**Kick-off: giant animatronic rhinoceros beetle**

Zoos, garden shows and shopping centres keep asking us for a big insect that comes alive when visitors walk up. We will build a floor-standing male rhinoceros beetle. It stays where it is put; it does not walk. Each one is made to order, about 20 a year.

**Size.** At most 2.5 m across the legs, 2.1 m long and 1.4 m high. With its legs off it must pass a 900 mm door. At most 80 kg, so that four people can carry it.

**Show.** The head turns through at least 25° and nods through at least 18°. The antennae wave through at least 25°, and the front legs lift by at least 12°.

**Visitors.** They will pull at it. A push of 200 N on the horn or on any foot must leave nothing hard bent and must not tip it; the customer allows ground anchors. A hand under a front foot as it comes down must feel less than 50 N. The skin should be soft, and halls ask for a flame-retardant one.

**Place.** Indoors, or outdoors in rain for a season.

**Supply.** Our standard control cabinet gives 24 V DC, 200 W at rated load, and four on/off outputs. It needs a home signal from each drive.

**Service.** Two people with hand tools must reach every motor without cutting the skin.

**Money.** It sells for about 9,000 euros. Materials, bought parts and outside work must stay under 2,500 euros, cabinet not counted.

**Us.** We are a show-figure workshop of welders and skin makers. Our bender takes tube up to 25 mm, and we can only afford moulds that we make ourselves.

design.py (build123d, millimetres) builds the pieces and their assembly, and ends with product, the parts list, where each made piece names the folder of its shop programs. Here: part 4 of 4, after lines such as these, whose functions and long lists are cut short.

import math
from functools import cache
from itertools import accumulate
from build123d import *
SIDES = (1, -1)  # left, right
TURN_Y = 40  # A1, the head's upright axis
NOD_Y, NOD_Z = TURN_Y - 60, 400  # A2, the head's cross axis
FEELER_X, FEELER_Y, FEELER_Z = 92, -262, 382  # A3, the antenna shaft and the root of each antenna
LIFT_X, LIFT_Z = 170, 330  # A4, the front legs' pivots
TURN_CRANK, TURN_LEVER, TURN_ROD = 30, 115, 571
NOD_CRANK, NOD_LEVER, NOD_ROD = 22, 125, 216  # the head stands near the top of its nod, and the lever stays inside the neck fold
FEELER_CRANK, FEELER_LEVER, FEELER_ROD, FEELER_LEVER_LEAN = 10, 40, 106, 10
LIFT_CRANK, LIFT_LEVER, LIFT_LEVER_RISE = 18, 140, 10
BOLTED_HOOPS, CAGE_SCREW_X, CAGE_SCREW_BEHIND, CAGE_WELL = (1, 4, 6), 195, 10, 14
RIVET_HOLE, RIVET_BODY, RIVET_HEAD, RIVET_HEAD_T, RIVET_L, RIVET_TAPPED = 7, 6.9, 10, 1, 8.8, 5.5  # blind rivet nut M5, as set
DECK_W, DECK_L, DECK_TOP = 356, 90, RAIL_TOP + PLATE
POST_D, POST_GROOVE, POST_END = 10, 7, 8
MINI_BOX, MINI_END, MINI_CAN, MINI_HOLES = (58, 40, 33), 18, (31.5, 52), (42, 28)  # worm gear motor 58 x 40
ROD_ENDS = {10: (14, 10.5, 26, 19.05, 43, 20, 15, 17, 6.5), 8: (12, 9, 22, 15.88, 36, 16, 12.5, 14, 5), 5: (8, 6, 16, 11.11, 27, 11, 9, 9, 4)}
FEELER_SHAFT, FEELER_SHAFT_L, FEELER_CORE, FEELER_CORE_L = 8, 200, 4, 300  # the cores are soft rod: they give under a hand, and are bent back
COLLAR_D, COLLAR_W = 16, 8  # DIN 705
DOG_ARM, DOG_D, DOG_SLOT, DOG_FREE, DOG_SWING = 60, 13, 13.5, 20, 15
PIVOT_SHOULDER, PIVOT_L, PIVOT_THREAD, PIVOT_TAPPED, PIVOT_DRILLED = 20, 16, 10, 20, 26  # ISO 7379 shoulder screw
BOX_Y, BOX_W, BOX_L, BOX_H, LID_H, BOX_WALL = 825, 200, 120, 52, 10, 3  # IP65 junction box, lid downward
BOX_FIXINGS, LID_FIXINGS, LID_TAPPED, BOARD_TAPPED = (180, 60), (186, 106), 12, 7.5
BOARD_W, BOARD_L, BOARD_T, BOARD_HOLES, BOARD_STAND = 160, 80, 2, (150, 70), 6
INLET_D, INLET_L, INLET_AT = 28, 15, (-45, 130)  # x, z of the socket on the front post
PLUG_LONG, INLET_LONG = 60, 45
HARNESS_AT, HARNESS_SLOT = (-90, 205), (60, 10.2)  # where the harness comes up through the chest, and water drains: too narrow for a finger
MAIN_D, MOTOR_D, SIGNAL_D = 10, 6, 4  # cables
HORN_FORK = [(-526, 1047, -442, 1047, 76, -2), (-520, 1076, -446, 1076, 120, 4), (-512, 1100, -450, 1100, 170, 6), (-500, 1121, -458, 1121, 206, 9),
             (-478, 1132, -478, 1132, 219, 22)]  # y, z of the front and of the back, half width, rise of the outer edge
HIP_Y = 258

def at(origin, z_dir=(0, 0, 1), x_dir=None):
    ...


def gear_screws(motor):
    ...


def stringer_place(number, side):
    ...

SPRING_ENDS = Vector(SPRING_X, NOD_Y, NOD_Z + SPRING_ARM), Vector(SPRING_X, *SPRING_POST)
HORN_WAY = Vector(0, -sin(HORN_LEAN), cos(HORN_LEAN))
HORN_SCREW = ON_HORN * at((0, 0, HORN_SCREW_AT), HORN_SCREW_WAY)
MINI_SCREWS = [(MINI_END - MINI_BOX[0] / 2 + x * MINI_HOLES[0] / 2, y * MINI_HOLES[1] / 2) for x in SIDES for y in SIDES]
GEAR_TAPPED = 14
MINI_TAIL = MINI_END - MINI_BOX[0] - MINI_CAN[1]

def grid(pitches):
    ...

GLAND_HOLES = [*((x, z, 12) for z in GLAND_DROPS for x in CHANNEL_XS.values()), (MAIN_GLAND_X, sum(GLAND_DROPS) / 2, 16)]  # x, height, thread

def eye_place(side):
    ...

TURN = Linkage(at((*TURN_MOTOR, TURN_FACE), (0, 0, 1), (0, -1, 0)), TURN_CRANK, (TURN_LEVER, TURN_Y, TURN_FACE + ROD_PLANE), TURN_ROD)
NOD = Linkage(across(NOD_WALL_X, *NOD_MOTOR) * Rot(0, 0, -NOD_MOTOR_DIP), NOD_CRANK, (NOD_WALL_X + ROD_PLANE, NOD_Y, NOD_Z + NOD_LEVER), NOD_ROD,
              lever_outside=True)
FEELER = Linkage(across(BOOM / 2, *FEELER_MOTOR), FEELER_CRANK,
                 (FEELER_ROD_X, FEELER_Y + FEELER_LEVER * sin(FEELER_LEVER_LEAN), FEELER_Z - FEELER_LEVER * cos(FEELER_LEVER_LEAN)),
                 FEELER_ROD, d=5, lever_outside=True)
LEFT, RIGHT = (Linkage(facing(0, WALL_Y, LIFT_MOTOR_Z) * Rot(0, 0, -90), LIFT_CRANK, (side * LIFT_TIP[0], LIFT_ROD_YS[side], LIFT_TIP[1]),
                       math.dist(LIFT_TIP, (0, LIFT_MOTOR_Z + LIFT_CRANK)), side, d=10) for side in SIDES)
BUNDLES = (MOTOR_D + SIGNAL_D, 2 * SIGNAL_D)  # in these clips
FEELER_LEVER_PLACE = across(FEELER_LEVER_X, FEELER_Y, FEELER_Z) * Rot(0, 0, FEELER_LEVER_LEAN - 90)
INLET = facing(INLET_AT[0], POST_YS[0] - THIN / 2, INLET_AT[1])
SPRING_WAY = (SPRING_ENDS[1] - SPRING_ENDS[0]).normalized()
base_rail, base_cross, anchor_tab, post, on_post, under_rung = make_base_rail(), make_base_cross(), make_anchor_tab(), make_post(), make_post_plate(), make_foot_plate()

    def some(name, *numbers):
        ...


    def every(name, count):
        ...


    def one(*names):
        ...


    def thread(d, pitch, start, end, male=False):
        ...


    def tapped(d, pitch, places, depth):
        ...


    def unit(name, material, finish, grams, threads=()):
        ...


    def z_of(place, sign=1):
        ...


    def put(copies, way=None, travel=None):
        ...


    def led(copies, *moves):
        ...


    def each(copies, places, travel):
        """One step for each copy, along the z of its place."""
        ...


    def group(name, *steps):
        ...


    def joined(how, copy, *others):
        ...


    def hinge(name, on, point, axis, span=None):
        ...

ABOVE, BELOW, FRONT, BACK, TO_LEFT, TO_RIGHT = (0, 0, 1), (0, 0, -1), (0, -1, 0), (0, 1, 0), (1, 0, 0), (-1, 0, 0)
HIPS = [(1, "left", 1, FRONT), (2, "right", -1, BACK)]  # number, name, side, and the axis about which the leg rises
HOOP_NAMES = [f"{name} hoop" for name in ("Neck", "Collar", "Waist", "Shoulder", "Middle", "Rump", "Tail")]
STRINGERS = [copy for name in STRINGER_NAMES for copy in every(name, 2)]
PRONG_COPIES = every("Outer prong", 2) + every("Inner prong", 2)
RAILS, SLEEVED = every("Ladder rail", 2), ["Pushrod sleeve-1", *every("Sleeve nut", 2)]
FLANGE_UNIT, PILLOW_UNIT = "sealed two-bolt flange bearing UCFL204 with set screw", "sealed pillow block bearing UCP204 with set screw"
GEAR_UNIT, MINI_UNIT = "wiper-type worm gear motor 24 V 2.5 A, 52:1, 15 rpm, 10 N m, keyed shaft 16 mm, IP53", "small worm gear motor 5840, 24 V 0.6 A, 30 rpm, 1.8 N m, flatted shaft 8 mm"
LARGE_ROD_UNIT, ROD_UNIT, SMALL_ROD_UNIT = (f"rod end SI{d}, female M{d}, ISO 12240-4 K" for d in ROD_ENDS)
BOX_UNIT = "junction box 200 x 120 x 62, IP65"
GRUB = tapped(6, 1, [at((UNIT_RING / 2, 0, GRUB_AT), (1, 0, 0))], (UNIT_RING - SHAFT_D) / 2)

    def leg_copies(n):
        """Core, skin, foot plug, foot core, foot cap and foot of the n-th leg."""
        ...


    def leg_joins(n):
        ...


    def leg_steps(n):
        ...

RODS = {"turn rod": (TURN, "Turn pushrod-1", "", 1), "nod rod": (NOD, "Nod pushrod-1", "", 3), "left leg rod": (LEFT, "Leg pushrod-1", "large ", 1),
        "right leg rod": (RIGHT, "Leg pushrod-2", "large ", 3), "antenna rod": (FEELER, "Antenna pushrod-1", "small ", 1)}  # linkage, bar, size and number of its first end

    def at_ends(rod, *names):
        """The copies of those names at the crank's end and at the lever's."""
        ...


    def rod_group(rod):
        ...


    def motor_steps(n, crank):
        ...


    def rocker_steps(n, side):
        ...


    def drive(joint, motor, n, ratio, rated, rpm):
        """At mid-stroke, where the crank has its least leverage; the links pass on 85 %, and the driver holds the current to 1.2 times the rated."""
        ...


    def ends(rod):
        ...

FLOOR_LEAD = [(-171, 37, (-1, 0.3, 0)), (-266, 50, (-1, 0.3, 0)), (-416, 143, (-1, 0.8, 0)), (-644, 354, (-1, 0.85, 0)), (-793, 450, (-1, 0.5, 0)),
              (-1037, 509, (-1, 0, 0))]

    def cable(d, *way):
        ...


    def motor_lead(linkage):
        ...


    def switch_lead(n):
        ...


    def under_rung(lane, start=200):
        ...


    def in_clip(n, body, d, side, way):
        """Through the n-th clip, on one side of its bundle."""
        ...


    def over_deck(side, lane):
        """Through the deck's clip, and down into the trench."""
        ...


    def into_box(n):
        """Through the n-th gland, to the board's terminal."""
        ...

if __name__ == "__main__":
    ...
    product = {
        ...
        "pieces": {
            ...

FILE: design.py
            # Pins, dogs and cross bolts are class 12.9. They, the set screws and the screws and nuts of motors and bearings go in with medium thread locker.
            **{name: {"bought": size} for size, *names in (
                ("ISO4762 M10x35", "Pillow screw"), ("ISO4762 M10x30", "Flange screw", "Large pin"), ("ISO4762 M10x45", "Long pin"), ("ISO4762 M8x25", "Pin"),
                ("ISO4762 M8x16", "Post screw"), ("ISO4762 M8x10", "Dog"), ("ISO4762 M6x35", "Leg bolt", "Horn bolt"), ("ISO4762 M6x10", "Cage screw"),
                ("ISO4762 M6x16", "Motor screw"), ("ISO4762 M6x12", "Portal screw"), ("ISO4762 M5x16", "Small pin"), ("ISO4762 M4x10", "Box screw"),
                ("ISO4762 M3x22", "Switch screw"),
                ("ISO7380 M4x8", "Antenna motor screw"), ("ISO7045 M5x12", "Hatch screw"), ("ISO7045 M4x20", "Lid screw"), ("ISO7045 M3x8", "Board screw"),
                ("ISO7045 M4x8", "Clip screw"), ("ISO4026 M6x6", "Hub set screw"),
                ("ISO4026 M6x5", "Bearing grub screw"), ("ISO4026 M5x8", "Crank set screw"), ("ISO4026 M4x6", "Lever set screw", "Antenna set screw"),
                ("ISO4032 M10", "Flange nut", "Pillow nut"), ("ISO4035 M10", "Large jam nut", "Large pin nut"),
                ("ISO4035 M8", "Jam nut", "Pin nut", "Sleeve nut"), ("ISO4035 M5", "Small jam nut", "Small pin nut"), ("ISO7089 M10", "Pillow washer", "Pin washer"),
                ("ISO4026 M4x5", "Collar set screw"),
                (f"ROD M8x{TURN.bar_length}", "Turn pushrod"), (f"ROD M8x{NOD.bar_length}", "Nod pushrod"), (f"ROD M10x{LEFT.bar_length}", "Leg pushrod"),
                (f"ROD M5x{FEELER.bar_length}", "Antenna pushrod"),
                ("GLAND M12", "Motor gland", "Switch gland"), ("GLAND M16", "Main gland")) for name in names},
            "Flange bearing": unit(FLANGE_UNIT, "cast iron", "dark green paint", 388),
            "Flange bearing ring": unit(FLANGE_UNIT, "bearing steel", "steel", 72, GRUB),
            "Pillow block": unit(PILLOW_UNIT, "cast iron", "dark green paint", 588),
            "Pillow block ring": unit(PILLOW_UNIT, "bearing steel", "steel", 72, GRUB),
            "Gear motor": unit(GEAR_UNIT, "aluminium", "dark grey paint", 2920, tapped(6, 1, gear_screws(Location()), GEAR_TAPPED)),
            "Gear motor shaft": unit(GEAR_UNIT, "steel", "steel", 78),
            "Antenna motor": unit(MINI_UNIT, "zinc", "zinc steel", 390, tapped(4, 0.7, map(Pos, MINI_SCREWS), 6)),
            "Antenna motor shaft": unit(MINI_UNIT, "steel", "steel", 12),
            "Large rod end": unit(LARGE_ROD_UNIT, "steel", "zinc steel", 55.1, tapped(10, 1.5, [at((ROD_ENDS[10][4], 0, 0), TO_LEFT)], ROD_ENDS[10][5])),
            "Large rod end ball": unit(LARGE_ROD_UNIT, "bearing steel", "chrome", 16.9),
            "Rod end": unit(ROD_UNIT, "steel", "zinc steel", 32.7, tapped(8, 1.25, [at((ROD_ENDS[8][4], 0, 0), TO_LEFT)], ROD_ENDS[8][5])),
            "Rod end ball": unit(ROD_UNIT, "bearing steel", "chrome", 10.3),
            "Small rod end": unit(SMALL_ROD_UNIT, "steel", "zinc steel", 13, tapped(5, 0.8, [at((ROD_ENDS[5][4], 0, 0), TO_LEFT)], ROD_ENDS[5][5])),
            "Small rod end ball": unit(SMALL_ROD_UNIT, "bearing steel", "chrome", 3.8),
            "Pivot bush": unit("flanged sintered bush 12 x 18 x 12, flange 24 x 3", "sintered bronze", "bronze", 15),
            "Hip bush": unit("flanged sintered bush 16 x 20 x 16, flange 24 x 2", "sintered bronze", "bronze", 14),
            **{name: {**unit(f"nylon P-clip {bundle} mm, 10 wide, M4, black", "PA6", "black plastic", 0.8), "flexible": True}
               for name, bundle in zip(("Yoke clip", "Deck clip"), BUNDLES)},
            "Antenna bush": unit("flanged sintered bush 8 x 12 x 8, flange 16 x 2", "sintered bronze", "bronze", 4.6),
            "Pivot screw": unit("shoulder screw 12 x 20, M10, ISO 7379, 12.9", "alloy steel 12.9", "blackened steel", 40.2,
                                [thread(PIVOT_THREAD, 1.5, (0, 0, 0), (0, 0, -PIVOT_L), True)]),
            "Key": unit("round-ended key 6 x 6 x 25, DIN 6885", "steel C45", "steel", 6.7),
            "Collar": unit("set collar DIN 705, bore 8", "steel", "zinc steel", 8.6,
                           tapped(4, 0.7, [at((COLLAR_D / 2, 0, 0), TO_LEFT)], (COLLAR_D - FEELER_SHAFT) / 2)),
            "Rivet nut": {**unit("blind rivet nut M5, flat head, sheet 0.5-3, steel", "steel", "zinc steel", 2,
                                 [thread(5, 0.8, (0, 0, RIVET_TAPPED - RIVET_L), (0, 0, -RIVET_L))]), "set": True},
            "Buffer": unit("rubber buffer 20 x 10 with M6 stud", "rubber", "black rubber", 9, [thread(6, 1, (0, 0, 0), (0, 0, -10), True)]),
            "Park switch": unit("inductive proximity switch 18 x 18 x 34, PNP, 10 to 30 V, range 4 mm, IP67", "ABS", "orange plastic", 30),
            "Junction box": unit(BOX_UNIT, "ABS", "light grey plastic", 190, [
                *tapped(4, 0.7, (Pos(*p, BOX_H) for p in grid(LID_FIXINGS)), LID_TAPPED),
                *tapped(3, 0.5, (Pos(*p, BOX_WALL + BOARD_STAND) for p in grid(BOARD_HOLES)), BOARD_TAPPED),
                *(thread(d, 1.5, (x, -BOX_L / 2, z), (x, BOX_WALL - BOX_L / 2, z)) for x, z, d in GLAND_HOLES)]),
            "Junction box lid": unit("lid for junction box 200 x 120", "ABS", "light grey plastic", 95),
            "Sealing washer": unit("EPDM sealing washer 4 x 9 x 1.5", "rubber EPDM", "black rubber", 0.1),
            "Box gasket": unit("flat EPDM gasket for junction box 200 x 120", "rubber EPDM", "black rubber", 3),
            "Inlet": unit("sealed circular panel socket 28 mm with back shell, 12 pins, 10 A, IP67", "zinc", "dark grey paint", 60,
                          [thread(INLET_D, 1, (0, 0, 3), (0, 0, INLET_L), True), thread(INLET_D, 1, (0, 0, 0), (0, 0, -INLET_L), True)]),
            "Inlet nut": unit("panel nut M28 x 1", "brass", "nickel", 12, [thread(INLET_D, 1, (0, 0, 0), (0, 0, 5))]),
            "Plug": unit("sealed circular cable plug 28 mm, 12 pins, 10 A, IP67", "zinc", "black plastic", 70,
                         [thread(INLET_D, 1, (0, 0, 0), (0, 0, INLET_L - 3))]),
        },
        "bodies": {
            "frame": RAILS,
            "yoke": [*one("Turn shaft", "Turn hub", "Yoke plate", "Nod wall", "Long spring post", "Buffer", "Key", "Hub set screw", "Yoke clip", "Clip screw"),
                     *every("Flange bearing ring", 2), *every("Bearing grub screw", 2),
                     *every("Pillow block", 2), *every("Pillow washer", 4), *every("Pillow screw", 4), *every("Pillow nut", 4), "Gear motor-2",
                     *some("Motor screw", 4, 5, 6), "Park switch-2", *some("Switch screw", 3, 4),
                     *ends("turn rod")[1], "Pin-2"],
            "head": [*one("Nod shaft", "Nod hub", "Nod lever", "Short spring post", "Boom", "Horn seat", "Horn socket", "Horn bolt", "Horn core",
                          "Horn cap", "Antenna motor plate", "Antenna motor", "Antenna tube",
                          "Head", "Horn"), *every("Mouth lobe", 2), "Key-2", "Hub set screw-2", *every("Pillow block ring", 2),
                          *some("Bearing grub screw", 3, 4), *every("Cage hoop", 2),
                     *PRONG_COPIES, *every("Antenna motor screw", 4), *every("Antenna bush", 2), *every("Eye", 2), "Park switch-4", *some("Switch screw", 7, 8),
                     *ends("nod rod")[1], "Pin-4"],
            "antennae": [*one("Antenna shaft", "Collar", "Collar set screw", "Antenna lever"), "Lever set screw-2", *every("Antenna set screw", 2),
                         *every("Antenna core", 2), *every("Antenna", 2),
                         *ends("antenna rod")[1], "Small pin-2"],
            **{f"{hand} rocker": [*(f"{name}-{n}" for name in ("Rocker", "Lift lever", "Large pin", "Large pin nut")), *some("Pivot screw", 2 * n - 1, 2 * n),
                                  f"Large rod end ball-{2 * n}"] for n, hand, *_ in HIPS},
            **{f"{hand} leg": [*(f"{name}-{n}" for name in ("Hip sleeve", "Dog arm", "Dog", "Hip plate", "Leg socket")), *some("Hip bush", 2 * n - 1, 2 * n),
                               *some("Leg bolt", 2 * n - 1, 2 * n), *leg_copies(n)] for n, hand, *_ in HIPS},
            "turn crank": [*one("Turn crank", "Gear motor shaft", "Crank set screw", "Pin"), *ends("turn rod")[0]],
            "nod crank": ["Nod crank-1", "Gear motor shaft-2", "Crank set screw-2", "Pin-3", *ends("nod rod")[0]],
            "leg crank": ["Lift crank-1", "Gear motor shaft-3", "Crank set screw-3", "Long pin-1", "Large pin nut-3", "Pin washer-1", *some("Large rod end ball", 1, 3)],
            "antenna crank": [*one("Antenna crank", "Antenna motor shaft", "Lever set screw", "Small pin"), *ends("antenna rod")[0]],
            **{rod: [RODS[rod][1], *(copy for end in at_ends(rod, "rod end", "jam nut") for copy in end), *(SLEEVED if rod == "turn rod" else ())]
               for rod in RODS},
        },
        # Welds are MIG fillets and tacks. The glue is contact adhesive on foam and fabric, and epoxy at the foot plugs.
        "joins": [
            *(join for n in (1, 2) for join in joined("weld", f"Base rail-{n}", *every("Base cross tube", 2), *some("Anchor tab", 2 * n - 1, 2 * n))),
            *(join for n in (1, 2) for join in joined("weld", f"Post-{n}", f"Base cross tube-{n}", f"Post plate-{n}")), ["Inlet plate-1", "Post-1", "weld"],
            *(join for n in (1, 2) for join in joined("weld", f"Ladder rail-{n}", *every("Rung", 3), *one("Deck", "Motor bridge", "Box bridge", "Fold hoop"),
                                                      *some("Pivot lug", 2 * n - 1, 2 * n), *some("Root plate", n, n + 2), *some("Cage lug", n, n + 2, n + 4))),
            *([f"Leg socket-{n + 2}", f"Root plate-{n}", "weld"] for n in range(1, 5)), *([f"Rivet nut-{n}", RAILS[n > 3], "crimp"] for n in range(1, 7)),
            *joined("weld", "Rung-1", "Foot plate-1", "Deck-1"), ["Rung-2", "Motor tower-1", "weld"], ["Rung-3", "Foot plate-2", "weld"],
            ["Spike-1", "Neck hoop-1", "weld"],
            *(join for n, number in enumerate(BOLTED_HOOPS, 1) for join in joined("weld", f"{HOOP_NAMES[number - 1]}-1", *some("Cage foot", 2 * n - 1, 2 * n))),
            *(join for copy in STRINGERS for join in joined("weld", copy, *one(*HOOP_NAMES))),
            *joined("weld", "Yoke plate-1", "Turn hub-1", "Nod wall-1"), ["Long spring post-1", "Nod wall-1", "weld"],
            *joined("weld", "Nod lever-1", "Nod hub-1", "Short spring post-1"),
            *joined("weld", "Boom-1", *one("Nod hub", "Horn seat", "Antenna motor plate", "Antenna tube"), *every("Cage hoop", 2)),
            ["Horn socket-1", "Horn seat-1", "weld"],
            *joined("weld", "Horn core-1", "Horn cap-1", *PRONG_COPIES),
            *(join for n in (1, 2) for join in [[f"Rocker-{n}", f"Lift lever-{n}", "weld"], *joined("weld", f"Hip sleeve-{n}", f"Dog arm-{n}", f"Hip plate-{n}"),
                                                [f"Leg socket-{n}", f"Hip plate-{n}", "weld"],
                                                *joined("press", f"Hip sleeve-{n}", *some("Hip bush", 2 * n - 1, 2 * n))]),
            *([f"Pivot bush-{n}", f"Pivot lug-{n}", "press"] for n in range(1, 5)), *joined("press", "Antenna tube-1", *every("Antenna bush", 2)),
            *(join for n in range(1, 7) for join in leg_joins(n)),
            *joined("overmould", "Horn-1", "Horn core-1", "Horn cap-1", *PRONG_COPIES), *([f"Antenna-{n}", f"Antenna core-{n}", "overmould"] for n in (1, 2)),
            *joined("glue", "Chest-1", *RAILS, "Abdomen-1", *one("Left hip guard", "Right hip guard")), *joined("glue", "Abdomen-1", *RAILS),
            *joined("glue", "Thorax shield-1", "Left wing case-1", "Right wing case-1", "Thoracic horn-1", *STRINGERS),
            *joined("glue", "Left wing case-1", "Right wing case-1", *STRINGERS[::2]), *joined("glue", "Right wing case-1", *STRINGERS[1::2]),
            *joined("glue", "Neck fold-1", "Fold hoop-1", "Chest-1"),
            ["Hatch pad-1", "Hatch plate-1", "glue"],
            *joined("glue", "Head-1", *every("Cage hoop", 2), "Horn-1", *every("Eye", 2), *every("Mouth lobe", 2), "Neck fold-1"),
        ],
        "joints": [
            *(hinge(name, on, pivot, axis, linkage.travel(pivot, axis)) for name, on, pivot, axis, linkage in (
                ("turn", "frame", (0, TURN_Y, NOD_Z), ABOVE, TURN), ("nod", "yoke", (0, NOD_Y, NOD_Z), TO_LEFT, NOD),
                ("antennae", "head", (0, FEELER_Y, FEELER_Z), TO_LEFT, FEELER),
                ("left leg", "frame", (LIFT_X, HIP_Y, LIFT_Z), FRONT, LEFT), ("right leg", "frame", (-LIFT_X, HIP_Y, LIFT_Z), BACK, RIGHT))),
            *(hinge(f"{hand} dog", f"{hand} rocker", (side * LIFT_X, HIP_Y, LIFT_Z), axis, (0, DOG_SWING)) for _, hand, side, axis in HIPS),
            *(hinge(name, on, linkage.motor.position, linkage.axis)
              for name, on, linkage in (("turn crank", "frame", TURN), ("nod crank", "yoke", NOD), ("antenna crank", "head", FEELER),
                                        ("leg crank", "frame", LEFT))),
            *(hinge(rod, f"{rod.split()[-2]} crank", linkage.eyes[0].position, linkage.axis) for rod, (linkage, *_) in RODS.items()),
        ],
        # upward, the thigh meets the shield's soft lip before the dog meets the slot's other end
        "stops": [{"joint": f"{hand} dog", "at": 0, "between": [f"Dog-{n}", f"Lift lever-{n}"]} for n, hand, *_ in HIPS],
        "loops": [{"between": [rod, body], "at": list(RODS[rod][0].eyes[1].position), "axis": list(RODS[rod][0].axis)}
                  for rod, body in zip(RODS, ("yoke", "head", "left rocker", "right rocker", "antennae"))],
        "drives": [
            drive("turn", "Gear motor", 1, TURN_LEVER / TURN_CRANK, 10, 15), drive("nod", "Gear motor", 2, NOD_LEVER / NOD_CRANK, 10, 15),
            drive("antennae", "Antenna motor", 1, FEELER_LEVER / FEELER_CRANK, 1.8, 30),
            drive("left leg", "Gear motor", 3, LIFT_LEVER / LIFT_CRANK, 10, 15),  # this one motor lifts the right leg too, from the same crank pin
        ],
        "springs": [{"copy": "Balance spring-1", "from": ["head", list(SPRING_ENDS[0] + SPRING_WAY * POST_D / 2)],
                     "to": ["yoke", list(SPRING_ENDS[1] - SPRING_WAY * POST_D / 2)]}],
        # Rails, from the control box, which is left out: 24 V from its 500 W supply, through a 15 A fuse and the stop relay that the latching stop button drops, and four 24 V outputs of 20 mA.
        # The lead (4 x 1.5 and 8 x 0.25 mm2) ends at the plug on the front post, and the riser goes on to the board's terminals J1 and J2.
        # There each motor has a 6 A bridge driver that one output wakes, a terminal and its own cable. The driver starts it softly and chops its current at 3 A (antennae 0.73 A),
        # at the start and in a stall too: all four draw 8.1 A at their rated load, and 9.8 A at most. It guards itself against shorts and heat, so the figure holds no fuse to change.
        # Each park switch takes 24 V through a self-resetting fuse, by its own plug and cable, and goes to an input of the box; the box stops a motor whose switch stays silent for 6 s.
        # The worms hold the pose: no brakes, encoders or fans. Where cables cross the neck they hang in loops, from the boom and from the yoke's clip.
        # Elsewhere they are tied to the steel, and the ties are not drawn
        "cables": [
            # the lead on the floor, and the riser
            cable(MAIN_D, ("frame", (INLET * Pos(0, 0, 3 + PLUG_LONG)).position, FRONT), ("frame", (-80, -25, 70), (-0.6, 0, -1)),
                  *(("frame", (x, y, MAIN_D / 2), way) for x, y, way in FLOOR_LEAD)),
            cable(MAIN_D, ("frame", (INLET * Pos(0, 0, -INLET_LONG)).position, BACK),
                  *(("frame", (HARNESS_AT[0], HARNESS_AT[1] - 15, z), ABOVE) for z in (200, 225)),
                  *under_rung(0, HARNESS_AT[1] + 25), *into_box(8)),
            # motors: turn, legs, nod, antennae
            cable(MOTOR_D, ("frame", motor_lead(TURN), FRONT), ("frame", (6, 431, 303), TO_RIGHT), ("frame", (-18, 455, 298), BACK),
                  ("frame", (-14, 560, 326), BACK), ("frame", (-4, 655, 326), BACK), *into_box(0)),
            cable(MOTOR_D, ("frame", motor_lead(LEFT), BELOW), ("frame", (-40, 470, 294), BACK), ("frame", (-28, 570, 326), BACK),
                  ("frame", (-20, 660, 326), BACK), *into_box(1)),
            cable(MOTOR_D, ("yoke", motor_lead(NOD), Plane(NOD.motor).x_dir), ("yoke", (-62, 298, 338), (0, -0.3, -1)), ("yoke", (-56, 266, 322), FRONT),
                  *in_clip(0, "yoke", MOTOR_D, -1, FRONT), ("yoke", (-64, 128, 318), BELOW), *under_rung(3, 215), ("frame", (-42, 660, 326), BACK), *into_box(2)),
            cable(SIGNAL_D, ("head", (FEELER.motor * Pos(MINI_TAIL - 2.4, 0, -MINI_BOX[2] / 2)).position, FRONT), ("head", (-23, -261, 332), TO_RIGHT),
                  ("head", (-39, -244, 332), BACK), ("head", (-36, -185, 384), (0, 1, 0.5)), ("head", (-14, -130, 395), BACK), ("head", (-20, -108, 374), BELOW),
                  ("yoke", (-10, -62, 298), BACK), ("frame", (-34, 3, DECK_TOP + 3), TO_RIGHT), *over_deck(-1, 1), ("frame", (-62, 660, 326), BACK), *into_box(3)),
            # park switches, in the same order
            cable(SIGNAL_D, ("frame", *switch_lead(0)), ("frame", (-12, 684, 345), (0.3, 0.5, -1)), *into_box(4)),
            cable(SIGNAL_D, ("frame", *switch_lead(2)), ("frame", (84, 420, 520), BACK), ("frame", (40, 496, 470), (-0.5, 0.2, -1)),
                  ("frame", (-10, 510, 370), BELOW), ("frame", (-14, 560, 300), BACK),
                  ("frame", (-10, 660, 300), BACK), *into_box(5)),
            cable(SIGNAL_D, ("yoke", *switch_lead(1)), ("yoke", (-16, 258, 400), BELOW), ("yoke", (-24, 228, 346), FRONT),
                  *in_clip(0, "yoke", SIGNAL_D, 1, FRONT), ("yoke", (-56, 128, 318), BELOW), *under_rung(4, 215), ("frame", (-32, 660, 304), BACK), *into_box(6)),
            cable(SIGNAL_D, ("head", *switch_lead(3)), ("head", (24, -137, 397), BACK), ("head", (24, -124, 383), BELOW), ("head", (20, -120, 355), BELOW),
                  ("yoke", (22, -62, 298), BACK), ("frame", (0, 2, DECK_TOP + 7), (-1, 0.3, 0)), ("frame", (-34, 8, DECK_TOP + 3), TO_RIGHT), *over_deck(1, 2), ("frame", (-52, 660, 304), BACK), *into_box(7)),
        ],
        "slings": [["Neck fold-1", "frame", "head"]],
        "tools": [{"on": "Horn-1", "at": [0, HORN_FORK[-1][0], HORN_FORK[-1][1]], "payload_kg": 0}],  # the figure carries nothing: this is the crest of its horn
        # Ladder, rib cage, base, yoke, head cage, rockers and hips are each welded and coated before anything is fitted; the ladder is the rib cage's jig.
        "order": [
            # the ladder is welded
            put("Ladder rail-1"), put(every("Rung", 3), TO_RIGHT, 30), put("Ladder rail-2", TO_RIGHT, 30), put(every("Foot plate", 2), BELOW, 30),
            put(one("Deck", "Motor bridge", "Box bridge"), ABOVE, 20), put(one("Motor tower", "Fold hoop"), FRONT, 20), put(every("Pivot lug", 4), ABOVE, 20),
            put(some("Cage lug", 1, 3, 5), TO_LEFT, 20), put(some("Cage lug", 2, 4, 6), TO_RIGHT, 20),
            put(some("Root plate", 1, 3), TO_LEFT, 20), put(some("Root plate", 2, 4), TO_RIGHT, 20), put(some("Leg socket", 3, 5), TO_LEFT, 20),
            put(some("Leg socket", 4, 6), TO_RIGHT, 20),
            # front leg drive and turn motor
            *rocker_steps(1, 1), *rocker_steps(2, -1),
            led(["Gear motor-3", "Gear motor shaft-3"], (0, 40, 0), (0, 0, 300)), *motor_steps(3, "Lift crank-1"),
            put(every("Large pin nut", 3), FRONT, 20), rod_group("left leg rod"), put("@left leg rod", FRONT, 30), put("Pin washer-1", FRONT, 20),
            rod_group("right leg rod"), put("@right leg rod", FRONT, 30),
            put(["Long pin-1", *every("Large pin", 2)], FRONT, 60),
            put(["Gear motor-1", "Gear motor shaft-1"], BELOW, 120), *motor_steps(1, "Turn crank-1"),
            # head cage and neck
            put("Deck clip-1", ABOVE, 20), put("Clip screw-2", ABOVE, 20),
            put(["Flange bearing-1", "Flange bearing ring-1"], ABOVE, 30), put(some("Flange screw", 1, 2), ABOVE, 45), put(some("Flange nut", 1, 2), BELOW, 20),
            group("head cage", put("Nod hub-1"), put("Nod lever-1", TO_LEFT, 40), put("Short spring post-1", TO_LEFT, 20), put("Boom-1", FRONT, 20),
                  put("Horn seat-1", ABOVE, 20), put("Horn socket-1", ABOVE, 30),
                  put(every("Cage hoop", 2), ABOVE, 90), put(one("Antenna motor plate"), BELOW, 30), put("Antenna tube-1", BELOW, 20),
                  put("Antenna bush-1", TO_LEFT, 20), put("Antenna bush-2", TO_RIGHT, 20), put("Antenna shaft-1", TO_LEFT, 160), put("Collar-1", TO_RIGHT, 80),
                  put("Collar set screw-1", BELOW, 12),
                  put("Antenna lever-1", TO_LEFT, 80),
                  put("Lever set screw-2", -Plane(FEELER_LEVER_PLACE).x_dir, 10), put(one("Antenna motor", "Antenna motor shaft"), TO_RIGHT, 40),
                  put(every("Antenna motor screw", 4), TO_LEFT, 20),
                  put("Antenna crank-1", TO_LEFT, 20), put("Lever set screw-1", -Plane(FEELER.crank).x_dir, 10), put("Park switch-4", TO_LEFT, 30),
                  put(some("Switch screw", 7, 8), TO_LEFT, 40),
                  put(every("Small pin nut", 2), BELOW, 40), rod_group("antenna rod"), put("@antenna rod", BELOW, 50), put("Small pin-1", TO_LEFT, 30),
                  put("Small pin-2", TO_RIGHT, 30),
                  group("nod shaft", put("Nod shaft-1"), put("Key-2", ABOVE, 15)), put("@nod shaft", TO_LEFT, 130), put("Hub set screw-2", ABOVE, 15),
                  put(["Pillow block-1", "Pillow block ring-1"], TO_LEFT, 50), put(["Pillow block-2", "Pillow block ring-2"], TO_RIGHT, 50),
                  led("Bearing grub screw-3", (0, 0, 5), (30, 0, 0)), led("Bearing grub screw-4", (0, 0, 5), (-30, 0, 0))),
            group("neck", put("Yoke plate-1"), put("Turn hub-1", ABOVE, 40), put("Nod wall-1", ABOVE, 20), put("Long spring post-1", TO_LEFT, 20),
                  put("Buffer-1", ABOVE, 20), put("Yoke clip-1", BELOW, 20), put("Clip screw-1", BELOW, 20),
                  put(["Gear motor-2", "Gear motor shaft-2"], TO_RIGHT, 40), *motor_steps(2, "Nod crank-1"),
                  put("@head cage", ABOVE, 60), put(every("Pillow washer", 4), ABOVE, 10), put(every("Pillow screw", 4), ABOVE, 50),
                  put(every("Pillow nut", 4), BELOW, 20)),
            led("@neck", (0, 0, 6), (0, -450, 0)),
            group("turn shaft", put("Turn shaft-1"), put("Key-1", BACK, 15)), put("@turn shaft", ABOVE, 110), put("Hub set screw-1", BACK, 15),
            put("Bearing grub screw-1", FRONT, 15),
            group("portal", put("Portal-1"), put(["Flange bearing-2", "Flange bearing ring-2"], BELOW, 30), put(some("Flange screw", 3, 4), ABOVE, 45),
                  put(some("Flange nut", 3, 4), BELOW, 20)),
            put("@portal", ABOVE, 300), put(every("Portal screw", 4), ABOVE, 25), led("Bearing grub screw-2", (0, -45, 0), (0, 0, 300)),
            put(some("Pin nut", 1, 2), ABOVE, 20), rod_group("turn rod"), led("@turn rod", (0, 0, 15), (0, -800, 0)), put(some("Pin", 1, 2), ABOVE, 40),
            put(some("Pin nut", 3, 4), ABOVE, 20), rod_group("nod rod"), led("@nod rod", (0, 0, 45), (0, -600, 0)), put("Pin-3", TO_LEFT, 40),
            put("Pin-4", TO_RIGHT, 40), put("Balance spring-1", TO_LEFT, 40),
            # the junction box goes in
            group("junction box", put("Junction box-1"), put("Board-1", BELOW, 60), put(every("Board screw", 4), BELOW, 60),
                  put([*every("Motor gland", 4), *every("Switch gland", 4), "Main gland-1"], FRONT, 20)),
            put("@junction box", BELOW, 100), put(every("Sealing washer", 4), BELOW, 90), put(every("Box screw", 4), BELOW, 90), put("Box gasket-1", BELOW, 40),
            put("Junction box lid-1", BELOW, 40), put(every("Lid screw", 4), BELOW, 40),
            # skin and legs
            put(every("Rivet nut", 6), BELOW, 20), put("Abdomen-1", BELOW, 120), put("Chest-1", BELOW, 180), led("Left hip guard-1", (0, 0, 80), (250, 0, 0)),
            led("Right hip guard-1", (0, 0, 80), (-250, 0, 0)),
            *(step for n in range(1, 7) for step in leg_steps(n)),
            put("Neck fold-1", FRONT, 300), put("Head-1", FRONT, 220),
            group("horn", put("Horn core-1"), put("Horn cap-1", ABOVE, 20), put(PRONG_COPIES[::2], TO_LEFT, 20), put(PRONG_COPIES[1::2], TO_RIGHT, 20),
                  {"put": ["Horn-1"], "in_place": "poured"}),
            put("@horn", HORN_WAY, 200), put("Horn bolt-1", z_of(HORN_SCREW), 160),
            put("Mouth lobe-1", (0.6, 0, -0.8), 60), put("Mouth lobe-2", (-0.6, 0, -0.8), 60),
            *(step for n, side in zip((1, 2), SIDES) for step in (group(f"antenna {n}", put(f"Antenna core-{n}"),
                {"put": [f"Antenna-{n}"], "in_place": "poured"}),
                                                                  put(f"@antenna {n}", FRONT, 60), put(f"Antenna set screw-{n}", (side, 0, 0), 40))),
            *each(every("Eye", 2), map(eye_place, SIDES), 40),
            # the back is built aside, and screwed on
            group("back", put("Top stringer-1"), put(one(*HOOP_NAMES), BELOW, 40),
                  *(step for step in each(STRINGERS, [stringer_place(n, side) for n in range(1, 5) for side in SIDES], 40) if step["put"] != ["Top stringer-1"]),
                  put("Spike-1", ABOVE, 20), put(every("Cage foot", 6), BELOW, 20),
                  put("Left wing case-1", ABOVE, 400), put("Right wing case-1", ABOVE, 400), put("Thorax shield-1", ABOVE, 500), put("Thoracic horn-1", ABOVE, 160)),
            put("@back", ABOVE, 500), put(every("Cage screw", 6), BELOW, 100),
            group("hatch", put("Hatch plate-1"), put("Hatch pad-1", BELOW, 20)), put("@hatch", BELOW, 100), put(every("Hatch screw", 6), BELOW, 100),
            # the figure is set on its base
            group("base", put("Base cross tube-1"), put("Base rail-1", TO_LEFT, 40), put("Base rail-2", TO_RIGHT, 40), put("Base cross tube-2", BACK, 40),
                  put(every("Anchor tab", 4), BELOW, 20),
                  put(every("Post", 2), ABOVE, 20), put(every("Post plate", 2), ABOVE, 20), put("Inlet plate-1", TO_RIGHT, 20), put("Inlet-1", FRONT, 60),
                  put("Inlet nut-1", BACK, 55)),
            put("@base", BELOW, 280), put(every("Post screw", 8), BELOW, 90), put("Plug-1", FRONT, 25),
        ],
        "show": [
            {"move": {"turn crank": 180, "nod crank": 180, "antenna crank": 360, "leg crank": 180}, "seconds": 2, "steady": True},
            {"move": {"turn crank": 360, "nod crank": 360, "antenna crank": 720, "leg crank": 360}, "seconds": 2, "steady": True},
            {"move": {"turn crank": 540, "nod crank": 540, "antenna crank": 1080, "leg crank": 540}, "seconds": 2, "steady": True},
        ],
        "spec": {"grams": 62000, "volts": 24, "watts": 200},
    }
